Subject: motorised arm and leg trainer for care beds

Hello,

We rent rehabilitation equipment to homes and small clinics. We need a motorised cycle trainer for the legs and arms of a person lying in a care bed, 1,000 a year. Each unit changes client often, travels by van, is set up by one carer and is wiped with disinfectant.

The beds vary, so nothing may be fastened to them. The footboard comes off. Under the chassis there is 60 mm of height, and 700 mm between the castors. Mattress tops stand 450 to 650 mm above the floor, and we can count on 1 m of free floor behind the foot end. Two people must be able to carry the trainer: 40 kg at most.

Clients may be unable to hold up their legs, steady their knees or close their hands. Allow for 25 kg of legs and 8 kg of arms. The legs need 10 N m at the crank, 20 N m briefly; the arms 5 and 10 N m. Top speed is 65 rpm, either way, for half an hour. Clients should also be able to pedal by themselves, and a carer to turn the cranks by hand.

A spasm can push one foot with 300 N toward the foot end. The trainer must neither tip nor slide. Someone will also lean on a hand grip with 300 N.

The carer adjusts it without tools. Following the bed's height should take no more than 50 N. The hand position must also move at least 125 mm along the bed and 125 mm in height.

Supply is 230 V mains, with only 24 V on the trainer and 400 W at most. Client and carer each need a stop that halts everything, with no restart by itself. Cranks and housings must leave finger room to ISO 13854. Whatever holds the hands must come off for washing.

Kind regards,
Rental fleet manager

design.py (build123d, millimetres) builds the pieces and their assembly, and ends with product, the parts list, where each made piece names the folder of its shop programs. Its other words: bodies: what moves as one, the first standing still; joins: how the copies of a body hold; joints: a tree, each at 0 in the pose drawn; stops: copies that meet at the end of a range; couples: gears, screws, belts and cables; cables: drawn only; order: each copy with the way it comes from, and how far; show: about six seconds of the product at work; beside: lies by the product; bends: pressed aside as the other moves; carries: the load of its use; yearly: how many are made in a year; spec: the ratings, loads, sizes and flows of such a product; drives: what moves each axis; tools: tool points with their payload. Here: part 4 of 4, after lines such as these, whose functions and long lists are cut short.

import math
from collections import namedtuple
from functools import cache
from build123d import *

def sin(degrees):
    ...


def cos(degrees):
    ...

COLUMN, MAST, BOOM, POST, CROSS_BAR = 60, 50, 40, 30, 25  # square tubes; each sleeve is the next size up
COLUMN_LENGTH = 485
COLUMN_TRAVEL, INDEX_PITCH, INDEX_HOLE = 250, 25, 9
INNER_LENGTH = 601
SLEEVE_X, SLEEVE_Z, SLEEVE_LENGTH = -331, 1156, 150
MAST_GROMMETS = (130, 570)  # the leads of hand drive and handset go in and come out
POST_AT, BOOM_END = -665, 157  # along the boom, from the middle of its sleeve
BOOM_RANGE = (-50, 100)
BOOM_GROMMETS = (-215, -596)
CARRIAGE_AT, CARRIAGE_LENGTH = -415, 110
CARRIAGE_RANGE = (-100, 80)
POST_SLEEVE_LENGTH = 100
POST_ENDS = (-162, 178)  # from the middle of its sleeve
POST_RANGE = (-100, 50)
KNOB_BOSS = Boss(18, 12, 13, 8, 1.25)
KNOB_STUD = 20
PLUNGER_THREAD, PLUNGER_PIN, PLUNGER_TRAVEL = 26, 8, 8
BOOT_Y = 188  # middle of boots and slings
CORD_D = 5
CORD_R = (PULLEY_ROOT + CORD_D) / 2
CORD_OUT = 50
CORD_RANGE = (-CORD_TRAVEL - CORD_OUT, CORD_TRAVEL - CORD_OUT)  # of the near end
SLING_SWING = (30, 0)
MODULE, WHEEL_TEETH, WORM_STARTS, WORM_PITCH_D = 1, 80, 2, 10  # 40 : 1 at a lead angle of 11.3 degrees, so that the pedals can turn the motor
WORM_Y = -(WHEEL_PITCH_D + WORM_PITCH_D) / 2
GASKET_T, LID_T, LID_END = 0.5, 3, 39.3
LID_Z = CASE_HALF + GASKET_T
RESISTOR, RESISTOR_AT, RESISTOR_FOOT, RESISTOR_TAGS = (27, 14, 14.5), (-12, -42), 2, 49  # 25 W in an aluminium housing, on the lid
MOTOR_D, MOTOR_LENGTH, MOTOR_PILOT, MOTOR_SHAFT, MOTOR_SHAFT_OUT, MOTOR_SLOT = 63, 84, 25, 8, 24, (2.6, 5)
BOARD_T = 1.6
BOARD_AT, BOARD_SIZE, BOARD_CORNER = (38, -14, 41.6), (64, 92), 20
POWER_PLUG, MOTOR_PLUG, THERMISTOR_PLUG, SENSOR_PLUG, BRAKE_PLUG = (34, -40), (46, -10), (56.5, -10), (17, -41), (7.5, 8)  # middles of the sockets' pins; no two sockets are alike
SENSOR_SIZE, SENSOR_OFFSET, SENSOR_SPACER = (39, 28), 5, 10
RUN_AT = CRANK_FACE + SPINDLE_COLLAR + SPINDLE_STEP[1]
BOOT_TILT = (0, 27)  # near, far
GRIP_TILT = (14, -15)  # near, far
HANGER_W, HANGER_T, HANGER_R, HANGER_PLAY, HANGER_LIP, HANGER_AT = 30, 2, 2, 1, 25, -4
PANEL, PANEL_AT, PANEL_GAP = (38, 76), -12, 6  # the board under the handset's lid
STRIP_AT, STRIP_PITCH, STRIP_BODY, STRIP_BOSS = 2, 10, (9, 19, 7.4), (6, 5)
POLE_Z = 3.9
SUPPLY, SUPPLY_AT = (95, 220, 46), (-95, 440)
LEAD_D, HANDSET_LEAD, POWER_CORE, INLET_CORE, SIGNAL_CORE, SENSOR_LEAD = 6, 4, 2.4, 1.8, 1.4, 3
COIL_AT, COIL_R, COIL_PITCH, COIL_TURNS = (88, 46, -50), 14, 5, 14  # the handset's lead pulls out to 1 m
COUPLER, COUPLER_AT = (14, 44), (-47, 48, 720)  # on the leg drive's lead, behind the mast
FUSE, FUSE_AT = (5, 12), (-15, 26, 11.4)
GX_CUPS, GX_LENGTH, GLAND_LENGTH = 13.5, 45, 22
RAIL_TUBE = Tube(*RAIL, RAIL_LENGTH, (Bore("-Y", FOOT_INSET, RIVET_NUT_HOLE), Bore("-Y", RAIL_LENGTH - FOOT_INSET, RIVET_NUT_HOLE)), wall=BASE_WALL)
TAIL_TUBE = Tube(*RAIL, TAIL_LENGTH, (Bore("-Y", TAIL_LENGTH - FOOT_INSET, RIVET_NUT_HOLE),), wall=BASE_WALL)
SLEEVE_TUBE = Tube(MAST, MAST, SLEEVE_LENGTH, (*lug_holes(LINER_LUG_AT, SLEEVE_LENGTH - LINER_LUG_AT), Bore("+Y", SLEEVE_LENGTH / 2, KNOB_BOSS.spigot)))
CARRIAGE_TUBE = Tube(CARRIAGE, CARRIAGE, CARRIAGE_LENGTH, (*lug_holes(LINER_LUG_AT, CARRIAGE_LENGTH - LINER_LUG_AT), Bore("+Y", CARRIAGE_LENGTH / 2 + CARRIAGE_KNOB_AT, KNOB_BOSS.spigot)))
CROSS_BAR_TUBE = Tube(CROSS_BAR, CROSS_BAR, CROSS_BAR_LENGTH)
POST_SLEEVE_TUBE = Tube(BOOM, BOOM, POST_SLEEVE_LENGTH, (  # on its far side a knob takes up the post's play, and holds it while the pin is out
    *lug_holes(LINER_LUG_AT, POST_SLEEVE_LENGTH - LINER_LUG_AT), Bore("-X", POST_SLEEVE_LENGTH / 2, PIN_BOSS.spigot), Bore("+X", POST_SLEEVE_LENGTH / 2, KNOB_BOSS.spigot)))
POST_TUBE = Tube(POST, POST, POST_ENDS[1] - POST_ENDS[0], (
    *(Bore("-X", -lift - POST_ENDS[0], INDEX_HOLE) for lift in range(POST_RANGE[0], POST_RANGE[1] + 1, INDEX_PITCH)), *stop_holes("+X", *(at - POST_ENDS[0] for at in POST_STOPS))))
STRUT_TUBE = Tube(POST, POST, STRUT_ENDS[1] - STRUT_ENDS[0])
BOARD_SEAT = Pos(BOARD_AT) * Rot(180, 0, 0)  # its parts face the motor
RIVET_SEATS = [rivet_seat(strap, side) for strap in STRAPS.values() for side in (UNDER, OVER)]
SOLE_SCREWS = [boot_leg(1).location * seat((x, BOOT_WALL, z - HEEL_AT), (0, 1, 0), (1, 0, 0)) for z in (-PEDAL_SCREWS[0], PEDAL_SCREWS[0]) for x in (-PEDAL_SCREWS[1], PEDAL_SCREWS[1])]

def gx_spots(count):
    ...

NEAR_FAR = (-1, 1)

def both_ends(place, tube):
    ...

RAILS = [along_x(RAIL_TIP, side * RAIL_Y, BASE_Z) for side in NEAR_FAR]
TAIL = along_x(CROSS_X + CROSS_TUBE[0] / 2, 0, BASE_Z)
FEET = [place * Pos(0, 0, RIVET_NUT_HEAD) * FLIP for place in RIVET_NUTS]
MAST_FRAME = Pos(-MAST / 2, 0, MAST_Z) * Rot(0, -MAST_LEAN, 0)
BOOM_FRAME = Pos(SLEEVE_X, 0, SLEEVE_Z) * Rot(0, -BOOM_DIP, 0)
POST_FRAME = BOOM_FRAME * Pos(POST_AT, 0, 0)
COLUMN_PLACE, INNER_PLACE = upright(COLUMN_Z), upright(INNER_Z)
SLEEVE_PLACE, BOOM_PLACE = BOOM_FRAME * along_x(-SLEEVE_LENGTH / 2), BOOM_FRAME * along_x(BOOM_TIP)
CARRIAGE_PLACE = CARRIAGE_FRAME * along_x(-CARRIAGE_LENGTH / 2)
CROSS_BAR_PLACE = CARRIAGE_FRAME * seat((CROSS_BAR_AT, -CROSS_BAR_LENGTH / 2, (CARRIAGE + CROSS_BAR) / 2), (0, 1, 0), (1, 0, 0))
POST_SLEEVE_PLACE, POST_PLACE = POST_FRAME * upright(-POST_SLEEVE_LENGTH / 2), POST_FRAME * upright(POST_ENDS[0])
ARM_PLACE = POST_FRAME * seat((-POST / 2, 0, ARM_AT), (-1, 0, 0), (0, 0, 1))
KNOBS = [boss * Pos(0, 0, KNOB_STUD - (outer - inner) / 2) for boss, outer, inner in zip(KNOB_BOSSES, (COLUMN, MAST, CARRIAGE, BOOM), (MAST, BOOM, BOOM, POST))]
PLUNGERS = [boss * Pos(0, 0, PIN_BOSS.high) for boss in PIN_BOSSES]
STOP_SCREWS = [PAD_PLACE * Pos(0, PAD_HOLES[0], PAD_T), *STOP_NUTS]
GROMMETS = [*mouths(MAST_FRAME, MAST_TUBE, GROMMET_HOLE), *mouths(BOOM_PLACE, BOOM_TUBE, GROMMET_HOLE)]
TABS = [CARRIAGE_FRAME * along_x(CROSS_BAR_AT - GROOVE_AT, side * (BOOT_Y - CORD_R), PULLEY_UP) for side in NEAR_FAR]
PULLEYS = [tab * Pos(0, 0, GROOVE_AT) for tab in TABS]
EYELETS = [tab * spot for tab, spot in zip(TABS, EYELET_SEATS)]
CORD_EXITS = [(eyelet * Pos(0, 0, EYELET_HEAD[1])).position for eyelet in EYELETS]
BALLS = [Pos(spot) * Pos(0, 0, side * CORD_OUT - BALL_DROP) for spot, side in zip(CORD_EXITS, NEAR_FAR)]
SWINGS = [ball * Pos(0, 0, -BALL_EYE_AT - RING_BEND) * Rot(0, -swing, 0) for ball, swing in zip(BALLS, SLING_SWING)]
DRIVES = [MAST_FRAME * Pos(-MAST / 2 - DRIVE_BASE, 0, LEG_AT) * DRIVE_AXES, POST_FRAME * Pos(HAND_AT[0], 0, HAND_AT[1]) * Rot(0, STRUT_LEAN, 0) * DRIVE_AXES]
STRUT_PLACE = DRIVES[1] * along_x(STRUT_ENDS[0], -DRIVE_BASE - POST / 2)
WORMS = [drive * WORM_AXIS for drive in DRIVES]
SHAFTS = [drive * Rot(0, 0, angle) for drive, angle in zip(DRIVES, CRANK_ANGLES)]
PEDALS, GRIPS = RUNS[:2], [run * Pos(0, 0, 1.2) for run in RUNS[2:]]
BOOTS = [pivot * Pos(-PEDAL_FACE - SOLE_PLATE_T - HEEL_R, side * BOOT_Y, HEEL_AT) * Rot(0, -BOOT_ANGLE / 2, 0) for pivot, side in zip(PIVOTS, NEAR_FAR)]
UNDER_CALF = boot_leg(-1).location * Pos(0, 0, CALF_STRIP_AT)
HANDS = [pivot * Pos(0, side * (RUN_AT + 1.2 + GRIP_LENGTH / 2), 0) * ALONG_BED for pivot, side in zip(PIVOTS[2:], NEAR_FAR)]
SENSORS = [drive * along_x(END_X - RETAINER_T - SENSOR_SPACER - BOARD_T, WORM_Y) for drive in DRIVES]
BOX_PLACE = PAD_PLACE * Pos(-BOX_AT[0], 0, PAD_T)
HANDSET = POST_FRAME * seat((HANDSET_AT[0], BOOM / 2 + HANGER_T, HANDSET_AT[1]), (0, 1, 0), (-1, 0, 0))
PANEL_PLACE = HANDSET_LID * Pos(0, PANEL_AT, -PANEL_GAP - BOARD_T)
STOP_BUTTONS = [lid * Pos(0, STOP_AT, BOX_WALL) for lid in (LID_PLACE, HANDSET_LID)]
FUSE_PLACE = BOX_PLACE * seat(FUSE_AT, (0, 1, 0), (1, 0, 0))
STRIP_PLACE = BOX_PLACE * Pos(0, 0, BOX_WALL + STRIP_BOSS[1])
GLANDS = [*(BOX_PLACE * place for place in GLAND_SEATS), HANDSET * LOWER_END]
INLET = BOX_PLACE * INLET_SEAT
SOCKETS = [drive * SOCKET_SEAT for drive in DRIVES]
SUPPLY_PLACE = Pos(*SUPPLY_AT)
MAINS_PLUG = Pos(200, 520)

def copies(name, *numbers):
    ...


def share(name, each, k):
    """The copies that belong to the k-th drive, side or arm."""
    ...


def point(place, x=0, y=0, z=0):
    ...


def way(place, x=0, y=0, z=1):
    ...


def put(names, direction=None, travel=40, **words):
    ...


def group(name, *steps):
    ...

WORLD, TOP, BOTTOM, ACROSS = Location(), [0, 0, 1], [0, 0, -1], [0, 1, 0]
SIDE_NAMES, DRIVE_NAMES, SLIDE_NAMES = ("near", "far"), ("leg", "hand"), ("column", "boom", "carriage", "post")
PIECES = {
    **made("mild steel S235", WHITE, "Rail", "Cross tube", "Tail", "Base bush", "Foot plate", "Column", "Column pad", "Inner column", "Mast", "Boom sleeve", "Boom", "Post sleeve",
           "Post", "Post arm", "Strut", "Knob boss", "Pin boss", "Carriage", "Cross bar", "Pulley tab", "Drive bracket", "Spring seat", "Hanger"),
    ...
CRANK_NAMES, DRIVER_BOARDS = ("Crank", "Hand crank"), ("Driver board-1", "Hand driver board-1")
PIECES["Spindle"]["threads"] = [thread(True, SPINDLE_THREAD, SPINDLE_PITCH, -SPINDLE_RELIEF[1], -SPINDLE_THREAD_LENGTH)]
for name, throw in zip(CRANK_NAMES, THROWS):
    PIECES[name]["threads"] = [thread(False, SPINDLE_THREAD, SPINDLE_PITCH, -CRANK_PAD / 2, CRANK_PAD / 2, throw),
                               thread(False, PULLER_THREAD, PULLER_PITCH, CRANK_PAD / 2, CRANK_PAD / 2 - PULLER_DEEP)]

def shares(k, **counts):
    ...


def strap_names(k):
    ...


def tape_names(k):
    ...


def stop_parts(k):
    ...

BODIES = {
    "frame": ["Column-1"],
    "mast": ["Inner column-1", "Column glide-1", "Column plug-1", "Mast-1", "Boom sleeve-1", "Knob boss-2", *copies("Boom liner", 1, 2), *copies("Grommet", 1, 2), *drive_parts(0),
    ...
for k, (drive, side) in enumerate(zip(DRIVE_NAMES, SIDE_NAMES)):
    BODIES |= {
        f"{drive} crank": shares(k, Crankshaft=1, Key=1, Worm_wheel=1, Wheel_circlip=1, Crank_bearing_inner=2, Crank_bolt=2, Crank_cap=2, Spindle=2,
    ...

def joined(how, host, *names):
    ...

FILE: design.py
# Tubes that butt on a tube are welded all round; the seam fills the groove between the sawn end and the other's corner
JOINS = [
    *joined("weld", "Cross tube-1", "Rail-1", "Rail-2", "Base bush-1", "Base bush-2"),
    *joined("weld", "Cross tube-2", "Rail-1", "Rail-2", "Base bush-3", "Base bush-4", "Tail-1"),
    *joined("weld", "Column-1", "Foot plate-1", "Column pad-1", "Knob boss-1", "Pin boss-1"),
    *joined("weld", "Mast-1", "Inner column-1", "Boom sleeve-1", "Drive bracket-1"), ["Knob boss-2", "Boom sleeve-1", "weld"], ["Spring seat-1", "Inner column-1", "weld"],
    *joined("weld", "Post sleeve-1", "Boom-1", "Pin boss-2", "Knob boss-4"),
    *joined("weld", "Carriage-1", "Cross bar-1", "Knob boss-3"), *joined("weld", "Cross bar-1", "Pulley tab-1", "Pulley tab-2"),
    *joined("weld", "Post arm-1", "Post-1", "Strut-1"), ["Drive bracket-2", "Strut-1", "weld"],
    *joined("press", "Rail-1", "Rail plug-1", "Rail plug-2"), *joined("press", "Rail-2", "Rail plug-3", "Rail plug-4"), ["Rail plug-5", "Tail-1", "press"],
    *joined("crimp", "Rail-1", "Rivet nut-1", "Rivet nut-2"), *joined("crimp", "Rail-2", "Rivet nut-3", "Rivet nut-4"), ["Rivet nut-5", "Tail-1", "crimp"],
    *joined("crimp", "Boom-1", *copies("Stop nut", 1, 2, 3, 4)), *joined("crimp", "Post-1", *copies("Stop nut", 5, 6)),
    ["Column plug-1", "Inner column-1", "press"], ["Boom plug-1", "Boom-1", "press"], *joined("press", "Cross bar-1", "Bar plug-1", "Bar plug-2"),
    *joined("press", "Post-1", "Post plug-1", "Post plug-2"), *joined("press", "Strut-1", "Post plug-3", "Post plug-4"),
    ["Column liner-1", "Column-1", "snap"], ["Column glide-1", "Inner column-1", "snap"],
    *joined("snap", "Boom sleeve-1", "Boom liner-1", "Boom liner-2"), *joined("snap", "Post sleeve-1", "Post liner-1", "Post liner-2"),
    *joined("snap", "Carriage-1", "Carriage liner-1", "Carriage liner-2"), ["Hanger-1", "Boom-1", "rests"],
    *joined("solder", "Panel board-1", *share("Panel key", 4, 0)), ["Key foil-1", "Handset lid-1", "glue"],
]
for k in (0, 1):
    n, (near, far) = k + 1, (2 * k + 1, 2 * k + 2)
    JOINS += [
        *joined("press", f"Gearcase-{n}", f"Crank bearing outer-{near}", f"Shaft seal-{near}", f"Worm seal-{n}"),
        *joined("press", f"Gear lid-{n}", f"Crank bearing outer-{far}", f"Shaft seal-{far}"),
        *joined("press", f"Crankshaft-{n}", *share("Crank bearing inner", 2, k), *copies(CRANK_NAMES[k], 1, 2), f"Key-{n}"),
        *joined("press", f"Worm-{n}", f"Worm bearing inner-{n}", f"Hub bearing inner-{n}", f"Drive pin-{n}"), [f"Ring magnet-{n}", f"Worm-{n}", "glue"],
        # The drives shake and turn both ways, so these threads get medium thread locker; screws that clamp ABS have a nylon patch
        *[[spindle, crank, "glue"] for spindle, crank in zip(share("Spindle", 2, k), copies(CRANK_NAMES[k], 1, 2))], *joined("glue", f"Crankshaft-{n}", *share("Crank bolt", 2, k)),
        *joined("glue", f"Gearcase-{n}", *shares(k, Tie_bolt=2, Lid_screw=4, Standoff=2)),
        *joined("press", f"Pedal-{n}", *share("Pedal bearing outer", 2, k)),
        *joined("glue", f"Boot-{n}", f"Boot lining-{n}", f"Calf strip-{n}"),
        *[[tape_names(k)[half // 2], strap, "sew"] for half, strap in enumerate(strap_names(k))],
        [f"Cord eyelet-{n}", f"Pulley tab-{n}", "snap"], [f"Sling tape-{n}", f"Sling-{n}", "sew"],
        *joined("press", f"Grip core-{n}", *share("Grip bush", 2, k)), [f"Grip-{n}", f"Grip core-{n}", "glue"],
        [f"Mitt wrap-{n}", f"Grip-{n}", "tie"], *joined("sew", f"Mitt-{n}", f"Mitt wrap-{n}", f"Cuff tape-{far}"), *joined("sew", f"Cuff-{n}", *share("Cuff tape", 2, k)),
    ]

KNOB_LOOSE, KNOB_OUT = 720, 360 * KNOB_STUD / KNOB_BOSS.pitch
GEAR_RATIO = WHEEL_TEETH / WORM_STARTS
CORD_PER_DEGREE = math.radians(CORD_R)


def joint(name, kind, on, place, axis=None, **words):
    return {"name": name, "type": kind, "on": on, "moves": name, "at": point(place), "axis": axis or way(place), **words}


JOINTS = [
    joint("mast", "slide", "frame", INNER_PLACE, range=[0, COLUMN_TRAVEL], after={"column knob": KNOB_LOOSE, "column pin": PLUNGER_TRAVEL}, holds_by=["Plunger-1", "Inner column-1"]),
    joint("boom", "slide", "mast", SLEEVE_PLACE, range=list(BOOM_RANGE), after={"boom knob": KNOB_LOOSE}, holds_by=["Knob stud-2", "Boom-1"]),
    joint("carriage", "slide", "boom", CARRIAGE_PLACE, range=list(CARRIAGE_RANGE), after={"carriage knob": KNOB_LOOSE}, holds_by=["Knob stud-3", "Boom-1"]),
    joint("post", "slide", "boom", POST_FRAME, range=list(POST_RANGE), after={"post knob": KNOB_LOOSE, "post pin": PLUNGER_TRAVEL}, holds_by=["Plunger-2", "Post-1"]),
    *[joint(f"{name} knob", "screw", on, place, pitch=KNOB_BOSS.pitch, range=[0, KNOB_OUT], comes_out=True) for name, on, place in zip(SLIDE_NAMES, ("frame", "mast", "carriage", "boom"), KNOBS)],
    *[joint(name, "slide", on, place, range=[0, PLUNGER_TRAVEL]) for name, on, place in zip(("column pin", "post pin"), ("frame", "boom"), PLUNGERS)],
    *[joint(name, "slide", on, place, way(place, z=-1), range=[0, 4]) for name, on, place in zip(("stop button", "handset stop"), ("frame", "boom"), STOP_BUTTONS)],
]
for k, (drive, side, on) in enumerate(zip(DRIVE_NAMES, SIDE_NAMES, ("mast", "post"))):
    JOINTS += [joint(f"{drive} crank", "hinge", on, DRIVES[k]), joint(f"{drive} rotor", "hinge", on, WORMS[k])]
for k, side in enumerate(SIDE_NAMES):
    JOINTS += [
        joint(f"{side} foot", "hinge", "leg crank", PEDALS[k], ACROSS, holds_by="load"),
        joint(f"{side} grip", "hinge", "hand crank", GRIPS[k], ACROSS, holds_by="load"),
        joint(f"{side} pulley", "hinge", "carriage", PULLEYS[k]),
        joint(f"{side} hook", "cord", "carriage", Pos(CORD_EXITS[k]), BOTTOM, range=sorted(-NEAR_FAR[k] * end for end in CORD_RANGE), holds_by="load"),
        joint(f"{side} sling", "hinge", f"{side} hook", SWINGS[k], ACROSS, slack=True),
    ]

STOPS = [
    {"joint": "mast", "at": 0, "between": ["Column glide-1", "Foot plate-1"]},
    {"joint": "mast", "at": COLUMN_TRAVEL, "between": ["Column glide-1", "Stop screw-1"]},
    {"joint": "boom", "at": BOOM_RANGE[1], "between": ["Stop screw-2", "Boom liner-1"]},
    {"joint": "boom", "at": BOOM_RANGE[0], "between": ["Stop screw-3", "Boom liner-2"]},
    {"joint": "carriage", "at": CARRIAGE_RANGE[0], "between": ["Carriage liner-1", "Stop screw-4"]},
    {"joint": "carriage", "at": CARRIAGE_RANGE[1], "between": ["Carriage liner-2", "Stop screw-5"]},
    {"joint": "post", "at": POST_RANGE[1], "between": ["Stop screw-6", "Post liner-1"]},
    {"joint": "post", "at": POST_RANGE[0], "between": ["Stop screw-7", "Post liner-2"]},
    {"joint": "near hook", "at": CORD_RANGE[0], "between": ["Stop ball-1", "Cord eyelet-1"]},
    {"joint": "near hook", "at": CORD_RANGE[1], "between": ["Stop ball-2", "Cord eyelet-2"]},
]


def gearbox_steps(k):
    """One gearmotor, built on the bench. The worm goes in beside the wheel and is moved into its throat; a drift backs its other end while each bearing is pressed on."""
    n, near, far = k + 1, 2 * k + 1, 2 * k + 2
    top, under, tail, nose = way(DRIVES[k]), way(DRIVES[k], z=-1), way(WORMS[k]), way(WORMS[k], z=-1)
    beside_wheel = [[round(length * v, 3) for v in heading] for length, heading in ((2.5 * MODULE, way(DRIVES[k], 0, -1, 0)), (110, tail))]
    return [
        group(f"worm {n}", put(f"Worm-{n}"), put(f"Drive pin-{n}", top, 15)),
        group(f"shaft {n}", put(f"Crankshaft-{n}"), put(f"Key-{n}", way(SHAFTS[k], 1, 0, 0), 10), put(f"Worm wheel-{n}", top, 95), put(f"Wheel circlip-{n}", top, 80)),
        group(f"lid {n}", put(f"Gear lid-{n}"), put([f"Crank bearing inner-{far}", f"Crank bearing outer-{far}"], under, 20)),
        group(f"gearbox {n}",
              put(f"Gearcase-{n}"),
              put([f"Crank bearing inner-{near}", f"Crank bearing outer-{near}"], top, 60), put(f"@shaft {n}", top, 120), put(f"@worm {n}", path=beside_wheel),
              put(shares(k, Worm_bearing_inner=1, Worm_bearing_outer=1), nose, 20), put(shares(k, Hub_bearing_inner=1, Hub_bearing_outer=1), tail, 25),
              put(f"Worm circlip-{n}", nose, 15), put(f"Ring magnet-{n}", nose, 10),
              put(f"Bearing retainer-{n}", nose, 15), put(share("Standoff", 2, k), nose, 15), put(f"Sensor board-{n}", nose, 10), put(share("Sensor screw", 2, k), nose, 25),
              # The worm's bore, and the room between the 6801 and the seal, are packed with grease.
              put(f"Worm seal-{n}", tail, 15), put(shares(k, Motor=1, Rotor=1), tail, 20), put(share("Tie bolt", 2, k), tail, 90),
              # The grease goes in before the lid.
              put(f"Gasket-{n}", top, 75), put(f"@lid {n}", top, 80), put(share("Lid screw", 4, k), top, 20),
              put(f"Shaft seal-{near}", under, 65), put(f"Shaft seal-{far}", top, 65), put(f"Brake resistor-{n}", top, 20), put(share("Resistor screw", 2, k), top, 20)),
    ]


def drive_steps(k):
    """The gearmotor goes into its bracket; covers, cranks and spindles follow."""
    n, top, under = k + 1, way(DRIVES[k]), way(DRIVES[k], z=-1)
    hub_screws = share("Hub screw", 6, k)
    steps = [
        *gearbox_steps(k), put(f"@gearbox {n}", way(DRIVES[k], 0, 1, 0), 30), put(share("Bracket bolt", 2, k), top, 70), put(share("Bracket nut", 2, k), under, 20),
        group(f"far cover {n}", put(f"Far cover-{n}"), put(f"Drive socket-{n}", way(SOCKETS[k], z=-1), 20), put(f"Drive socket nut-{n}", way(SOCKETS[k]), 20),
              put(DRIVER_BOARDS[k], under, 50), put(share("Board screw", 4, k), under, 20)),
        put(f"@far cover {n}", top, 90), put(hub_screws[3:], top), put(f"Near cover-{n}", under, 90), put(hub_screws[:3], under), put(share("Rim screw", 3, k), under, 70),
        put(f"Drive plug-{n}", way(SOCKETS[k]), 20),
    ]
    for side, out in ((1, under), (2, top)):
        steps += [put(f"{CRANK_NAMES[k]}-{side}", out, 30), *[put(f"{name}-{2 * k + side}", out, 30) for name in ("Crank bolt", "Crank cap", "Spindle")]]
    return steps


def limb_steps(k):
    """One side's boot, grip and sling."""
    n, out, back = k + 1, way(PEDALS[k]), way(PEDALS[k], z=-1)
    sole = way(BOOTS[k] * SOLE_SCREWS[0])
    riveting = []
    for half, (strap, washer_copy, rivet_copy, spot) in enumerate(zip(strap_names(k), share("Rivet washer", 6, k), share("Strap rivet", 6, k), RIVET_SEATS)):
        riveting += [put(strap, way(BOOTS[k] * spot, 0, 1, 0)), *[put(copy, way(BOOTS[k] * spot), 20) for copy in (washer_copy, rivet_copy)]]
        if half % 2 == 0:  # the tapes are sewn on beforehand
            riveting.append(put(tape_names(k)[half // 2], way(BOOTS[k] * spot, 0, 1, 0)))
    return [
        group(f"pedal {n}", put(f"Pedal-{n}"), *[put([f"Pedal bearing inner-{b}", f"Pedal bearing outer-{b}"], side, 15) for b, side in ((2 * k + 1, back), (2 * k + 2, out))]),
        put(f"@pedal {n}", out, 100), put(f"Spindle circlip-{n}", out, 10),
        group(f"boot {n}", put(f"Boot-{n}"), *riveting, put(f"Boot lining-{n}", way(BOOTS[k]), 40), put(f"Calf strip-{n}", way(BOOTS[k] * UNDER_CALF, 0, -1, 0), 10)),
        put(f"Sole plate-{n}", sole, 20), put(f"@boot {n}", sole, 20), put(share("Sole screw", 4, k), sole, 20),
        group(f"core {n}", put(f"Grip core-{n}"), put(f"Grip bush-{2 * k + 1}", back, 15), put(f"Grip bush-{2 * k + 2}", out, 15)),
        put(f"@core {n}", out, 100), put(f"Spindle circlip-{n + 2}", out, 10), put(f"Grip-{n}", out, 105),
        # Wrap and tapes are sewn to mitt and cuff beforehand
        *[put(copy, in_place="wound") for copy in shares(k, Mitt_wrap=1, Mitt=1, Cuff_tape=2, Cuff=1)],
        put(f"Stop ball-{n}", BOTTOM), put(f"Sling ring-{n}", in_place="opened"), *[put(copy, in_place="threaded") for copy in shares(k, Sling=1, Sling_tape=1)],
    ]


def each_from(name, places, travel, first=1):
    return [put(f"{name}-{first + k}", way(place), travel) for k, place in enumerate(places)]


def knob_step(k):
    return put(shares(k, Star_knob=1, Knob_stud=1), way(KNOBS[k]), 25)


def plunger_step(k):
    return put(shares(k, Plunger_body=1, Plunger=1), way(PLUNGERS[k]))


def gland_steps(*numbers):
    return [put(f"{name}-{n}", way(GLANDS[n - 1], z=z), travel) for n in numbers for name, z, travel in (("Cable gland", 1, 15), ("Gland nut", -1, 7))]


def stop_steps(k):
    body, ring, contacts = stop_parts(k)
    return [put([body, f"Stop button head-{k + 1}"], BOX_OUT, 15), put(ring, BOX_IN, 15), put(contacts, BOX_IN, 15)]


BOX_OUT, BOX_IN = way(BOX_PLACE), way(BOX_PLACE, z=-1)
ORDER = [
    put(copies("Cross tube", 1, 2)), put(copies("Base bush", 1, 2, 3, 4), TOP), put("Rail-1", [0, -1, 0]), put("Rail-2", ACROSS), put("Tail-1", way(TAIL)),

    group("column", put("Foot plate-1"), put("Column-1", TOP), put("Column pad-1", ACROSS), put("Knob boss-1", way(KNOBS[0])), put("Pin boss-1", way(PLUNGERS[0])),
          put(["Gas spring rod-1", "Gas spring tube-1"], TOP, COLUMN_LENGTH + 20)),
    group("mast", put("Inner column-1"), put("Spring seat-1", TOP), put("Mast-1", way(MAST_FRAME)), put("Boom sleeve-1", way(BOOM_FRAME)), put("Knob boss-2", way(KNOBS[1])),
          put("Drive bracket-1", way(DRIVES[0], 0, 1, 0)), put("Column liner-1", BOTTOM, COLUMN_LENGTH + 20), put("Column glide-1", BOTTOM),
          *each_from("Boom liner", both_ends(SLEEVE_PLACE, SLEEVE_TUBE), 40), put(copies("Grommet", 1, 2), ACROSS, 10)),
    group("carriage", put("Carriage-1"), put("Cross bar-1", way(BOOM_FRAME)), put("Knob boss-3", way(KNOBS[2])), put(copies("Pulley tab", 1, 2), way(BOOM_FRAME)),
          *each_from("Carriage liner", both_ends(CARRIAGE_PLACE, CARRIAGE_TUBE), 40), *each_from("Bar plug", both_ends(CROSS_BAR_PLACE, CROSS_BAR_TUBE), 20),
          *each_from("Cord eyelet", EYELETS, 10), put(copies("Pulley", 1, 2), way(TABS[0])), put(copies("Shoulder screw", 1, 2), way(TABS[0])),
          put(copies("Pulley nut", 1, 2), way(TABS[0], z=-1), 10)),
    group("boom", put("Boom-1"), put("Post sleeve-1", way(BOOM_PLACE, z=-1)), put("Pin boss-2", way(PLUNGERS[1])), put("Knob boss-4", way(KNOBS[3])),
          put(copies("Stop nut", 1, 2, 3, 4), ACROSS, 15), *each_from("Post liner", both_ends(POST_SLEEVE_PLACE, POST_SLEEVE_TUBE), 40),
          put("@carriage", way(BOOM_PLACE), BOOM_END - CARRIAGE_AT + CARRIAGE_LENGTH), put(copies("Stop screw", 2, 4, 5) + copies("Grommet", 3, 4), ACROSS, 15), knob_step(2)),
    group("post", put("Post-1"), put("Post arm-1", way(ARM_PLACE)), put("Strut-1", way(ARM_PLACE)), put("Drive bracket-2", way(DRIVES[1], 0, 1, 0)), put(copies("Stop nut", 5, 6), ACROSS, 15),
          *each_from("Post plug", (*both_ends(POST_PLACE, POST_TUBE), *both_ends(STRUT_PLACE, STRUT_TUBE)), 20), put("Stop screw-6", ACROSS, 15)),
    *each_from("Rail plug", (*both_ends(RAILS[0], RAIL_TUBE), *both_ends(RAILS[1], RAIL_TUBE), both_ends(TAIL, TAIL_TUBE)[1]), 20),
    put(share("Rivet nut", 5, 0), BOTTOM, 20), *[put(shares(k, Levelling_foot=1, Foot_sole=1), BOTTOM, 25) for k in range(len(FEET))],
    put("@column", TOP), put(share("Plate bolt", 4, 0), TOP),
    put("@mast", TOP, INNER_LENGTH), put("Stop screw-1", way(STOP_SCREWS[0]), 15), plunger_step(0), knob_step(0), put("Spring nut-1", TOP), put("Column plug-1", TOP, 20),
    put("@boom", way(BOOM_PLACE, z=-1), BOOM_END + SLEEVE_LENGTH), put("Stop screw-3", ACROSS, 15), put("Boom plug-1", way(BOOM_PLACE), 20), knob_step(1),
    put("@post", way(POST_FRAME, z=-1), POST_ENDS[1] + POST_SLEEVE_LENGTH), put("Stop screw-7", ACROSS, 15), plunger_step(1), knob_step(3),
    *drive_steps(0), *drive_steps(1), *limb_steps(0), *limb_steps(1),
    group("control box", put("Control box-1"), put("Terminal strip-1", BOX_OUT), put(copies("Strip screw", 1, 2), BOX_OUT),
          *gland_steps(1, 2, 3), put("Supply socket-1", way(INLET, z=-1), 15), put("Supply socket nut-1", way(INLET), 15)),
    put("@control box", BOX_OUT), put(copies("Box screw", 1, 2), BOX_OUT, 50), put("Loop fuse-1", BOX_OUT),
    group("control lid", put("Control lid-1"), *stop_steps(0)), put("@control lid", BOX_OUT), put(share("Control lid screw", 4, 0), BOX_OUT, 20),
    group("panel", put("Panel board-1"), put(share("Panel key", 4, 0), BOX_OUT, 10)),
    group("handset lid", put("Handset lid-1"), put("@panel", BOX_IN, 15), put(share("Panel screw", 4, 0), BOX_IN, 15), put("Key foil-1", BOX_OUT, 10), *stop_steps(1)),
    group("handset", put("Handset case-1"), put("Hanger-1", BOX_IN, 10), put(copies("Hanger screw", 1, 2), BOX_IN, 15), put(copies("Hanger nut", 1, 2), BOX_OUT), *gland_steps(4),
          put("@handset lid", BOX_OUT), put(share("Control lid screw", 4, 1), BOX_OUT, 20)),
    put("@handset", path=[[round(HANGER_LIP * v, 3) for v in way(BOOM_FRAME)], [0, 80, 0]]),
    put("Lead coupler-1", ACROSS), put("Supply plug-1", way(INLET), 20), put("Power supply-1", TOP), put("Mains plug-1", TOP),
]


def via(body, place, spot, heading):
    return [body, point(place, *spot), way(place, *heading)]


def cable(d, finish, *through):
    return {"d": d, "finish": finish, "through": list(through)}


def lead(*through):
    return cable(LEAD_D, "black rubber", *through)


X, Y, Z, BACK_X, BACK_Y, BACK_Z = (1, 0, 0), (0, 1, 0), (0, 0, 1), (-1, 0, 0), (0, -1, 0), (0, 0, -1)
CORES = ((POWER_CORE, "red plastic"), (POWER_CORE, "black plastic"), (SIGNAL_CORE, "yellow plastic"), (SIGNAL_CORE, "blue plastic"))  # 24 V, 0 V, stop loop, data
PLUG_TAIL, LEAD_END, POLE_HALF = GX_LENGTH - 5.5, -16, STRIP_BODY[1] / 2
VH_PITCH, VH_HIGH, XH_PITCH, XH_HIGH, PH_DEEP = 3.96, 17, 2.5, 10, 6.3  # JST plugs on the driver board
MAST_BEND, BOOM_BEND = MAST / 2, BOOM / 2


def pole(k, end):
    """A wire goes into the k-th pole of the terminal strip, from above (1) or from below (-1)."""
    return via("frame", STRIP_PLACE, ((k - 1.5) * STRIP_PITCH, STRIP_AT + end * POLE_HALF, POLE_Z), (0, -end, 0))


def on_board(body, drive, plug, along, high):
    """A wire goes down through its plug to the board."""
    return [via(body, drive * BOARD_SEAT, (plug[0] + along, plug[1], BOARD_T + z), BACK_Z) for z in (high, 0)]


def drive_wires(body, k):
    drive, wires = DRIVES[k], []
    for n, ((d, colour), cup) in enumerate(zip(CORES, gx_spots(4))):
        along = (n - 1.5) * VH_PITCH
        x = BOARD_AT[0] + POWER_PLUG[0] + along
        from_motor = (MOTOR_PLUG, (n - 0.5) * VH_PITCH) if n < 2 else (THERMISTOR_PLUG, (n - 2.5) * XH_PITCH)
        wires += [cable(d, colour, via(body, SOCKETS[k], (*cup, -GX_CUPS), BACK_Z), via(body, drive, (x, WORM_Y, 34), Y), via(body, drive, (x, -10, 25), (0, 1, -0.6)),
                        via(body, drive, (x, 15, 12), Y), *on_board(body, drive, POWER_PLUG, along, VH_HIGH)),
                  cable(d, colour if n < 2 else "white plastic", via(body, drive, (118 + 3 * (n % 2), WORM_Y + MOTOR_D / 2, 3 * n - 9), Y),
                        via(body, drive, (107, -4, 3 * n - 6), (-1, 0, 0.1)), *on_board(body, drive, *from_motor, VH_HIGH))]
    tags = [via(body, drive, (RESISTOR_AT[0] + end * RESISTOR_TAGS / 2, RESISTOR_AT[1], LID_Z + LID_T + RESISTOR[2] / 2), Z) for end in (-1, 1)]
    cells = [via(body, drive * BOARD_SEAT, (BRAKE_PLUG[0] - PH_DEEP, BRAKE_PLUG[1] + end, BOARD_T + 2.5), X) for end in (-1, 1)]
    wires += [cable(SIGNAL_CORE, "brown plastic", tags[0], via(body, drive, (-24, -36, 38.5), X), via(body, drive, (14, -27, 38), (1, 0.3, 0)), cells[0]),
              cable(SIGNAL_CORE, "brown plastic", tags[1], via(body, drive, (20, -34, 37), (1, 1, 0)), cells[1])]
    return wires + [cable(SENSOR_LEAD, "grey plastic", via(body, SENSORS[k], (0, SENSOR_OFFSET + SENSOR_SIZE[1] / 2, BOARD_T + 2.5), Y), via(body, drive, (-49, -33, 32), (0.2, 1, 0)),
                          via(body, drive, (-36, 22, 29), (0.6, 1, 0)), via(body, drive, (5, 46, 27), X), via(body, drive, (44, 40, 27), (1, -0.1, -0.3)),
                          via(body, drive, (60, 45, 17), (1, 0.3, -0.6)), via(body, drive, (66, 36, 8), (-0.4, -1, -0.2)), *on_board(body, drive, SENSOR_PLUG, 0, XH_HIGH))]


def through_frame(aside):
    """Up inside the mast, in a slack loop to the boom, and along inside that; two leads lie side by side."""
    low, top = MAST_GROMMETS
    return [*[via("mast", GROMMETS[0], (0, aside, z), BACK_Z) for z in (6, -4)], *[via("mast", MAST_FRAME, (aside, -2, z), Z) for z in (low + MAST_BEND, top - MAST_BEND)],
            *[via("mast", GROMMETS[1], (0, aside, z), Z) for z in (-4, 6)], via("mast", MAST_FRAME, (aside, 56, top - 25), BACK_Z),
            via("mast", MAST_FRAME, (-24, 68, top - 53 - aside), (-1, 0.5, 0)), via("mast", MAST_FRAME, (-48 - aside, 78, top - 25), Z), via("mast", BOOM_FRAME, (-90, 72, -4 - aside), (-1, -0.15, 0.1)),
            *[via("boom", GROMMETS[2], (0, aside, z), BACK_Z) for z in (8, -4)],
            *[via("boom", BOOM_FRAME, (x, -4, -aside), BACK_X) for x in (BOOM_GROMMETS[0] - BOOM_BEND, BOOM_GROMMETS[1] + BOOM_BEND)],
            *[via("boom", GROMMETS[3], (0, aside, z), Z) for z in (-4, 6)]]


def coil():
    turns = [(angle, COIL_AT[2] - COIL_PITCH * angle / 360) for angle in range(0, 360 * COIL_TURNS + 1, 90)]
    return [via("boom", POST_FRAME, (COIL_AT[0] + COIL_R * sin(angle), COIL_AT[1] + COIL_R * cos(angle), z), (cos(angle), -sin(angle), -COIL_PITCH / math.tau / COIL_R)) for angle, z in turns]


def stop_tag(k, tag):
    """A wire leaves the first or the second tag of a stop button."""
    return via(("frame", "boom")[k], STOP_BUTTONS[k], *(((3, 6.65, -31.6), BACK_X), ((4.4, -6.9, -31.6), BACK_Y))[tag])


def arriving(point_on_way):
    body, spot, heading = point_on_way
    return [body, spot, [-v for v in heading]]


def handset_wires():
    """Loop in, 0 V, loop out and data, in the control box and in the handset; the panel is fed from behind both stop buttons."""
    colours = [colour for _, colour in CORES]
    spots = ((-0.8, -0.8), (0.8, -0.8), (-0.8, 0.8), (0.8, 0.8))
    boxed, held = ([via(body, gland, (*spot, LEAD_END), BACK_Z) for spot in spots] for body, gland in (("frame", GLANDS[2]), ("boom", GLANDS[3])))
    plug = [via("boom", PANEL_PLACE, (x, PANEL[1] / 2, BOARD_T + 2.5), BACK_Y) for x in (-2, 0, 2)]
    rise = [via("boom", HANDSET, (x, 33, 27), Z) for x in (-2, 0, 2)]
    return [
        cable(SIGNAL_CORE, colours[0], arriving(pole(0, 1)), via("frame", FUSE_PLACE, (0, 0, 1), Z)),
        cable(SIGNAL_CORE, colours[0], via("frame", FUSE_PLACE, (0, 0, FUSE[1] - 1), Z), via("frame", STOP_BUTTONS[0], (-12, -2, -31.6), Y), arriving(stop_tag(0, 0))),
        cable(SIGNAL_CORE, colours[0], boxed[0], via("frame", BOX_PLACE, (13, 42, 14), BACK_Y), arriving(stop_tag(0, 1))),
        *[cable(SIGNAL_CORE, colours[n], boxed[n], via("frame", BOX_PLACE, (11 + 1.5 * n, 38, 20), BACK_Y), pole(n, 1)) for n in (1, 2, 3)],
        cable(SIGNAL_CORE, colours[0], held[0], via("boom", HANDSET, (-4, 30, 14), Y), via("boom", STOP_BUTTONS[1], (-9, -2, -31.6), Y), arriving(stop_tag(1, 0))),
        cable(SIGNAL_CORE, colours[2], held[2], via("boom", HANDSET, (4.4, 20, 13), Y), arriving(stop_tag(1, 1))),
        cable(SIGNAL_CORE, colours[2], stop_tag(1, 1), rise[0], plug[0]),
        *[cable(SIGNAL_CORE, colours[n], held[n], via("boom", HANDSET, (2 * k - 2, 22, 18), Y), rise[k], plug[k]) for k, n in ((1, 1), (2, 3))],
    ]


CABLES = [
    cable(CORD_D, "black fabric",
          via("near hook", BALLS[0], (0, 0, 0), Z), via("carriage", Pos(CORD_EXITS[0]), (0, 0, 0), Z), via("carriage", PULLEYS[0], (-CORD_R, 0, 0), Y),
          via("carriage", PULLEYS[0], (0, CORD_R, 0), X), via("carriage", PULLEYS[1], (0, CORD_R, 0), X), via("carriage", PULLEYS[1], (CORD_R, 0, 0), BACK_Y),
          via("carriage", Pos(CORD_EXITS[1]), (0, 0, 0), BACK_Z), via("far hook", BALLS[1], (0, 0, 0), BACK_Z)),
    lead(via("frame", MAINS_PLUG, (0, 0, 18.5), BACK_X), via("frame", MAINS_PLUG, (-120, 40, LEAD_D / 2), (-1, 0.4, 0)),
         via("frame", SUPPLY_PLACE, (60, SUPPLY[1] / 2 + 85, LEAD_D / 2), BACK_X), via("frame", SUPPLY_PLACE, (0, SUPPLY[1] / 2, SUPPLY[2] / 2), BACK_Y)),
    lead(via("frame", SUPPLY_PLACE, (0, -SUPPLY[1] / 2, SUPPLY[2] / 2), BACK_Y), via("frame", WORLD, (-140, 275, 50), (-1, -0.6, 0.3)),
         via("frame", WORLD, (-270, 190, 130), (0, -0.5, 1)), via("frame", WORLD, (-150, 80, 290), (1, -0.5, 1.3)), via("frame", INLET, (0, 0, GX_LENGTH + 2), BACK_Z),
         via("frame", INLET, (0, 0, PLUG_TAIL), BACK_Z)),
    lead(via("frame", GLANDS[0], (0, 0, LEAD_END), Z), via("frame", GLANDS[0], (0, 0, GLAND_LENGTH + 5), Z), via("frame", WORLD, (-6, 86, 170), Y), via("frame", WORLD, (-14, 116, 260), Z),
         via("mast", WORLD, (-14, 100, 580), (-0.1, -0.2, 1)), *[via("mast", Pos(COUPLER_AT), (0, 0, z), Z) for z in (0, COUPLER[1])], via("mast", WORLD, (-82, 40, 830), BACK_X),
         via("mast", SOCKETS[0], (0, 0, GX_LENGTH + 2), BACK_Z), via("mast", SOCKETS[0], (0, 0, PLUG_TAIL), BACK_Z)),
    lead(via("frame", GLANDS[1], (0, 0, LEAD_END), Z), via("frame", GLANDS[1], (0, 0, GLAND_LENGTH + 5), Z), via("frame", WORLD, (-28, 86, 160), Y), via("frame", WORLD, (-34, 116, 250), Z),
         via("mast", WORLD, (-42, 100, 600), (-0.2, -0.2, 1)), *through_frame(-2.6), via("boom", POST_FRAME, (46, 48, -10), (-1, 0, -0.5)), via("boom", POST_FRAME, (8, 38, -27), (-1, -0.2, -0.4)),
         via("boom", POST_FRAME, (-12, 33, -60), BACK_Z), via("post", POST_FRAME, (-2, 28, -190), BACK_Z), via("post", POST_FRAME, (-26, 34, -210), (-1, 0.2, 0.5)),
         via("post", SOCKETS[1], (0, 0, GX_LENGTH + 2), BACK_Z), via("post", SOCKETS[1], (0, 0, PLUG_TAIL), BACK_Z)),
    cable(HANDSET_LEAD, "#e4e4e8 plastic", via("frame", GLANDS[2], (0, 0, LEAD_END), Z), via("frame", GLANDS[2], (0, 0, GLAND_LENGTH + 5), Z), via("frame", WORLD, (-50, 85, 555), (-1, 1, 0)),
          via("frame", WORLD, (-72, 112, 500), BACK_Z), via("frame", WORLD, (-72, 134, 375), Y), via("frame", WORLD, (-66, 154, 440), Z), via("mast", WORLD, (-34, 112, 610), (0, -0.3, 1)),
          *through_frame(3.4), via("boom", POST_FRAME, (70, 50, -24), (0, 0.4, -1)), *coil(), via("boom", POST_FRAME, (104, 52, -150), BACK_Z), via("boom", POST_FRAME, (68, 44, -244), BACK_X),
          via("boom", GLANDS[3], (0, 0, GLAND_LENGTH + 2), BACK_Z), via("boom", GLANDS[3], (0, 0, LEAD_END), BACK_Z)),
    *[cable(d, colour, via("frame", gland, (*spot, LEAD_END), BACK_Z), pole(n, -1))
      for gland in GLANDS[:2] for n, ((d, colour), spot) in enumerate(zip(CORES, ((1.3, -1.3), (-1.3, -1.3), (1.3, 1.3), (-1.3, 1.3))))],
    *[cable(INLET_CORE, CORES[n][1], via("frame", INLET, (*cup, -GX_CUPS), BACK_Z), via("frame", STRIP_PLACE, ((n - 1.5) * STRIP_PITCH, STRIP_AT + 10, POLE_Z + 17), Y),
            via("frame", STRIP_PLACE, ((n - 1.5) * STRIP_PITCH, STRIP_AT + 19.5, POLE_Z + 8.5), BACK_Z), pole(n, 1)) for n in (0, 1) for cup in gx_spots(6)[3 * n:3 * n + 3]],
    *handset_wires(),
    *drive_wires("mast", 0), *drive_wires("post", 1),
]
KNEE_LOWEST = 55  # degrees of the crank until the near knee is at its lowest


def keyframe(turned_by):
    """Both cranks so many degrees on; feet and hands keep their attitude, and the slings follow the knees."""
    rise, paid_out = (1 - cos(turned_by)) / 2, CORD_OUT * (cos(turned_by - KNEE_LOWEST) / cos(KNEE_LOWEST) - 1)
    move = {"leg crank": turned_by, "hand crank": turned_by, "near hook": paid_out}
    for k, side in enumerate(SIDE_NAMES):
        move |= {f"{side} foot": (BOOT_TILT[1 - k] - BOOT_TILT[k]) * rise - turned_by, f"{side} grip": (GRIP_TILT[1 - k] - GRIP_TILT[k]) * rise - turned_by,
                 f"{side} sling": (SLING_SWING[k] - SLING_SWING[1 - k]) * rise, f"{side} pulley": paid_out / CORD_PER_DEGREE}
    return {"move": {name: round(value, 1) for name, value in move.items()}, "seconds": 0.25, "steady": True}


LOCKS = {**{f"{name} knob": KNOB_LOOSE for name in SLIDE_NAMES}, "column pin": PLUNGER_TRAVEL, "post pin": PLUNGER_TRAVEL}
SHOW = [
    {"move": LOCKS, "seconds": 0.4},
    {"move": {"mast": 6 * INDEX_PITCH, "boom": BOOM_RANGE[0], "carriage": 30, "post": -3 * INDEX_PITCH}, "seconds": 1.2},
    {"move": dict.fromkeys(LOCKS, 0), "seconds": 0.4},
    *[keyframe(angle) for angle in range(45, 721, 45)],
]

product = {
    "name": "Bedside motorised arm and leg cycle trainer",
    "yearly": 1000,
    "pieces": PIECES,
    "bodies": BODIES,
    "joins": JOINS,
    "joints": JOINTS,
    "stops": STOPS,
    "couples": [
        *[{"follows": f"{drive} rotor", "drive": f"{drive} crank", "ratio": -GEAR_RATIO, "between": shares(k, Worm=1, Worm_wheel=1), "starts": WORM_STARTS} for k, drive in enumerate(DRIVE_NAMES)],
        {"follows": "far hook", "drive": "near hook", "ratio": -1, "cable": True},
    ],
    "drives": [
        {"joint": "leg crank", "by": ["Motor-1", "Rotor-1"], "rated": 10, "peak": 20, "speed": 390},
        {"joint": "hand crank", "by": ["Motor-2", "Rotor-2"], "rated": 5, "peak": 10, "speed": 390},
    ],
    # Rails:
    #   230 V, 2 A    mains plug to the desktop supply, class II
    #   24 V, 16.7 A  supply, through three pins a pole of the GX20-6 inlet to the terminal strip; both peaks together take 15.3 A.
    #                 From there a four-core lead (24 V and 0 V on 1.5 mm2, stop loop, data) to each drive; the leg drive's board has a 7 A fuse, the hand drive's 4 A
    #   24 V, 0.4 A   stop loop: through the loop fuse, the button on the column and the button on the handset to the yellow core
    #   12 V, 0.1 A   7812 on each driver board, from the stop loop, for the gate drivers and the current trip
    #   5 V, 0.1 A    78L05 on each driver board, for controller and Hall switch; 78M05 on the panel board, from the stop loop, for keys and display
    # Leg motor, 5.3 A and 10 A at the peak: full bridge of Driver board-1, by its two-pole VH plug; the lead rises behind the mast.
    # Hand motor, limited to 2.9 A and 5.3 A: full bridge of Hand driver board-1, by its two-pole VH plug; the lead runs inside mast and boom.
    # Current trips: at 11 A (legs, 22 N m) and 6.2 A (hands, 12 N m) a comparator latches the gate drivers and the relay off, whatever the controller does.
    # Thermistors: two white wires from each motor to the two-pole XH plug of its driver board. There is no holding brake and no fan.
    # Brake resistors, 1 A: two brown wires to the PH plug of each driver board, whose chopper burns what a pedalling patient feeds back.
    # Hall switches: a grey three-core lead from each sensor board to the three-pole XH plug of its driver board.
    # Stop buttons: either one stops both motors in two ways, as it takes the power from the gate drivers and from the relays' coils.
    #   It takes it from the controllers and the panel too, so that nothing moves again until the button is released and the start key pressed.
    # Handset: a coiled four-core lead (loop in, loop out, 0 V, data) beside that of the hand drive; its panel board sets the speeds over the blue core.
    "cables": CABLES,
    "order": ORDER,
    "show": SHOW,
    "bends": [["Sling-1", "Boot-1"], ["Sling-2", "Boot-2"]],
    "tools": [*[{"on": f"Boot-{k + 1}", "at": point(PEDALS[k], z=BOOT_Y - RUN_AT), "payload_kg": 7} for k in (0, 1)],
              *[{"on": f"Grip-{k + 1}", "at": point(HANDS[k]), "payload_kg": 4} for k in (0, 1)]],
    "carries": [{"on": copies("Boot", 1, 2), "newtons": 140}, {"on": copies("Sling", 1, 2), "newtons": 110}, {"on": copies("Grip", 1, 2), "newtons": 80}],
    "beside": ["Power supply-1", "Mains plug-1"],
    "spec": {
        "grams": 35000,
        "volts": 24,
        "watts": 400,
        "loads": [{"on": "Boot-1", "newtons": 300, "way": [1, 0, 0]}, {"on": "Grip-1", "newtons": 300, "way": BOTTOM},
                  {"joint": "leg crank", "newton_metres": 20}, {"joint": "hand crank", "newton_metres": 10}],
    },
}
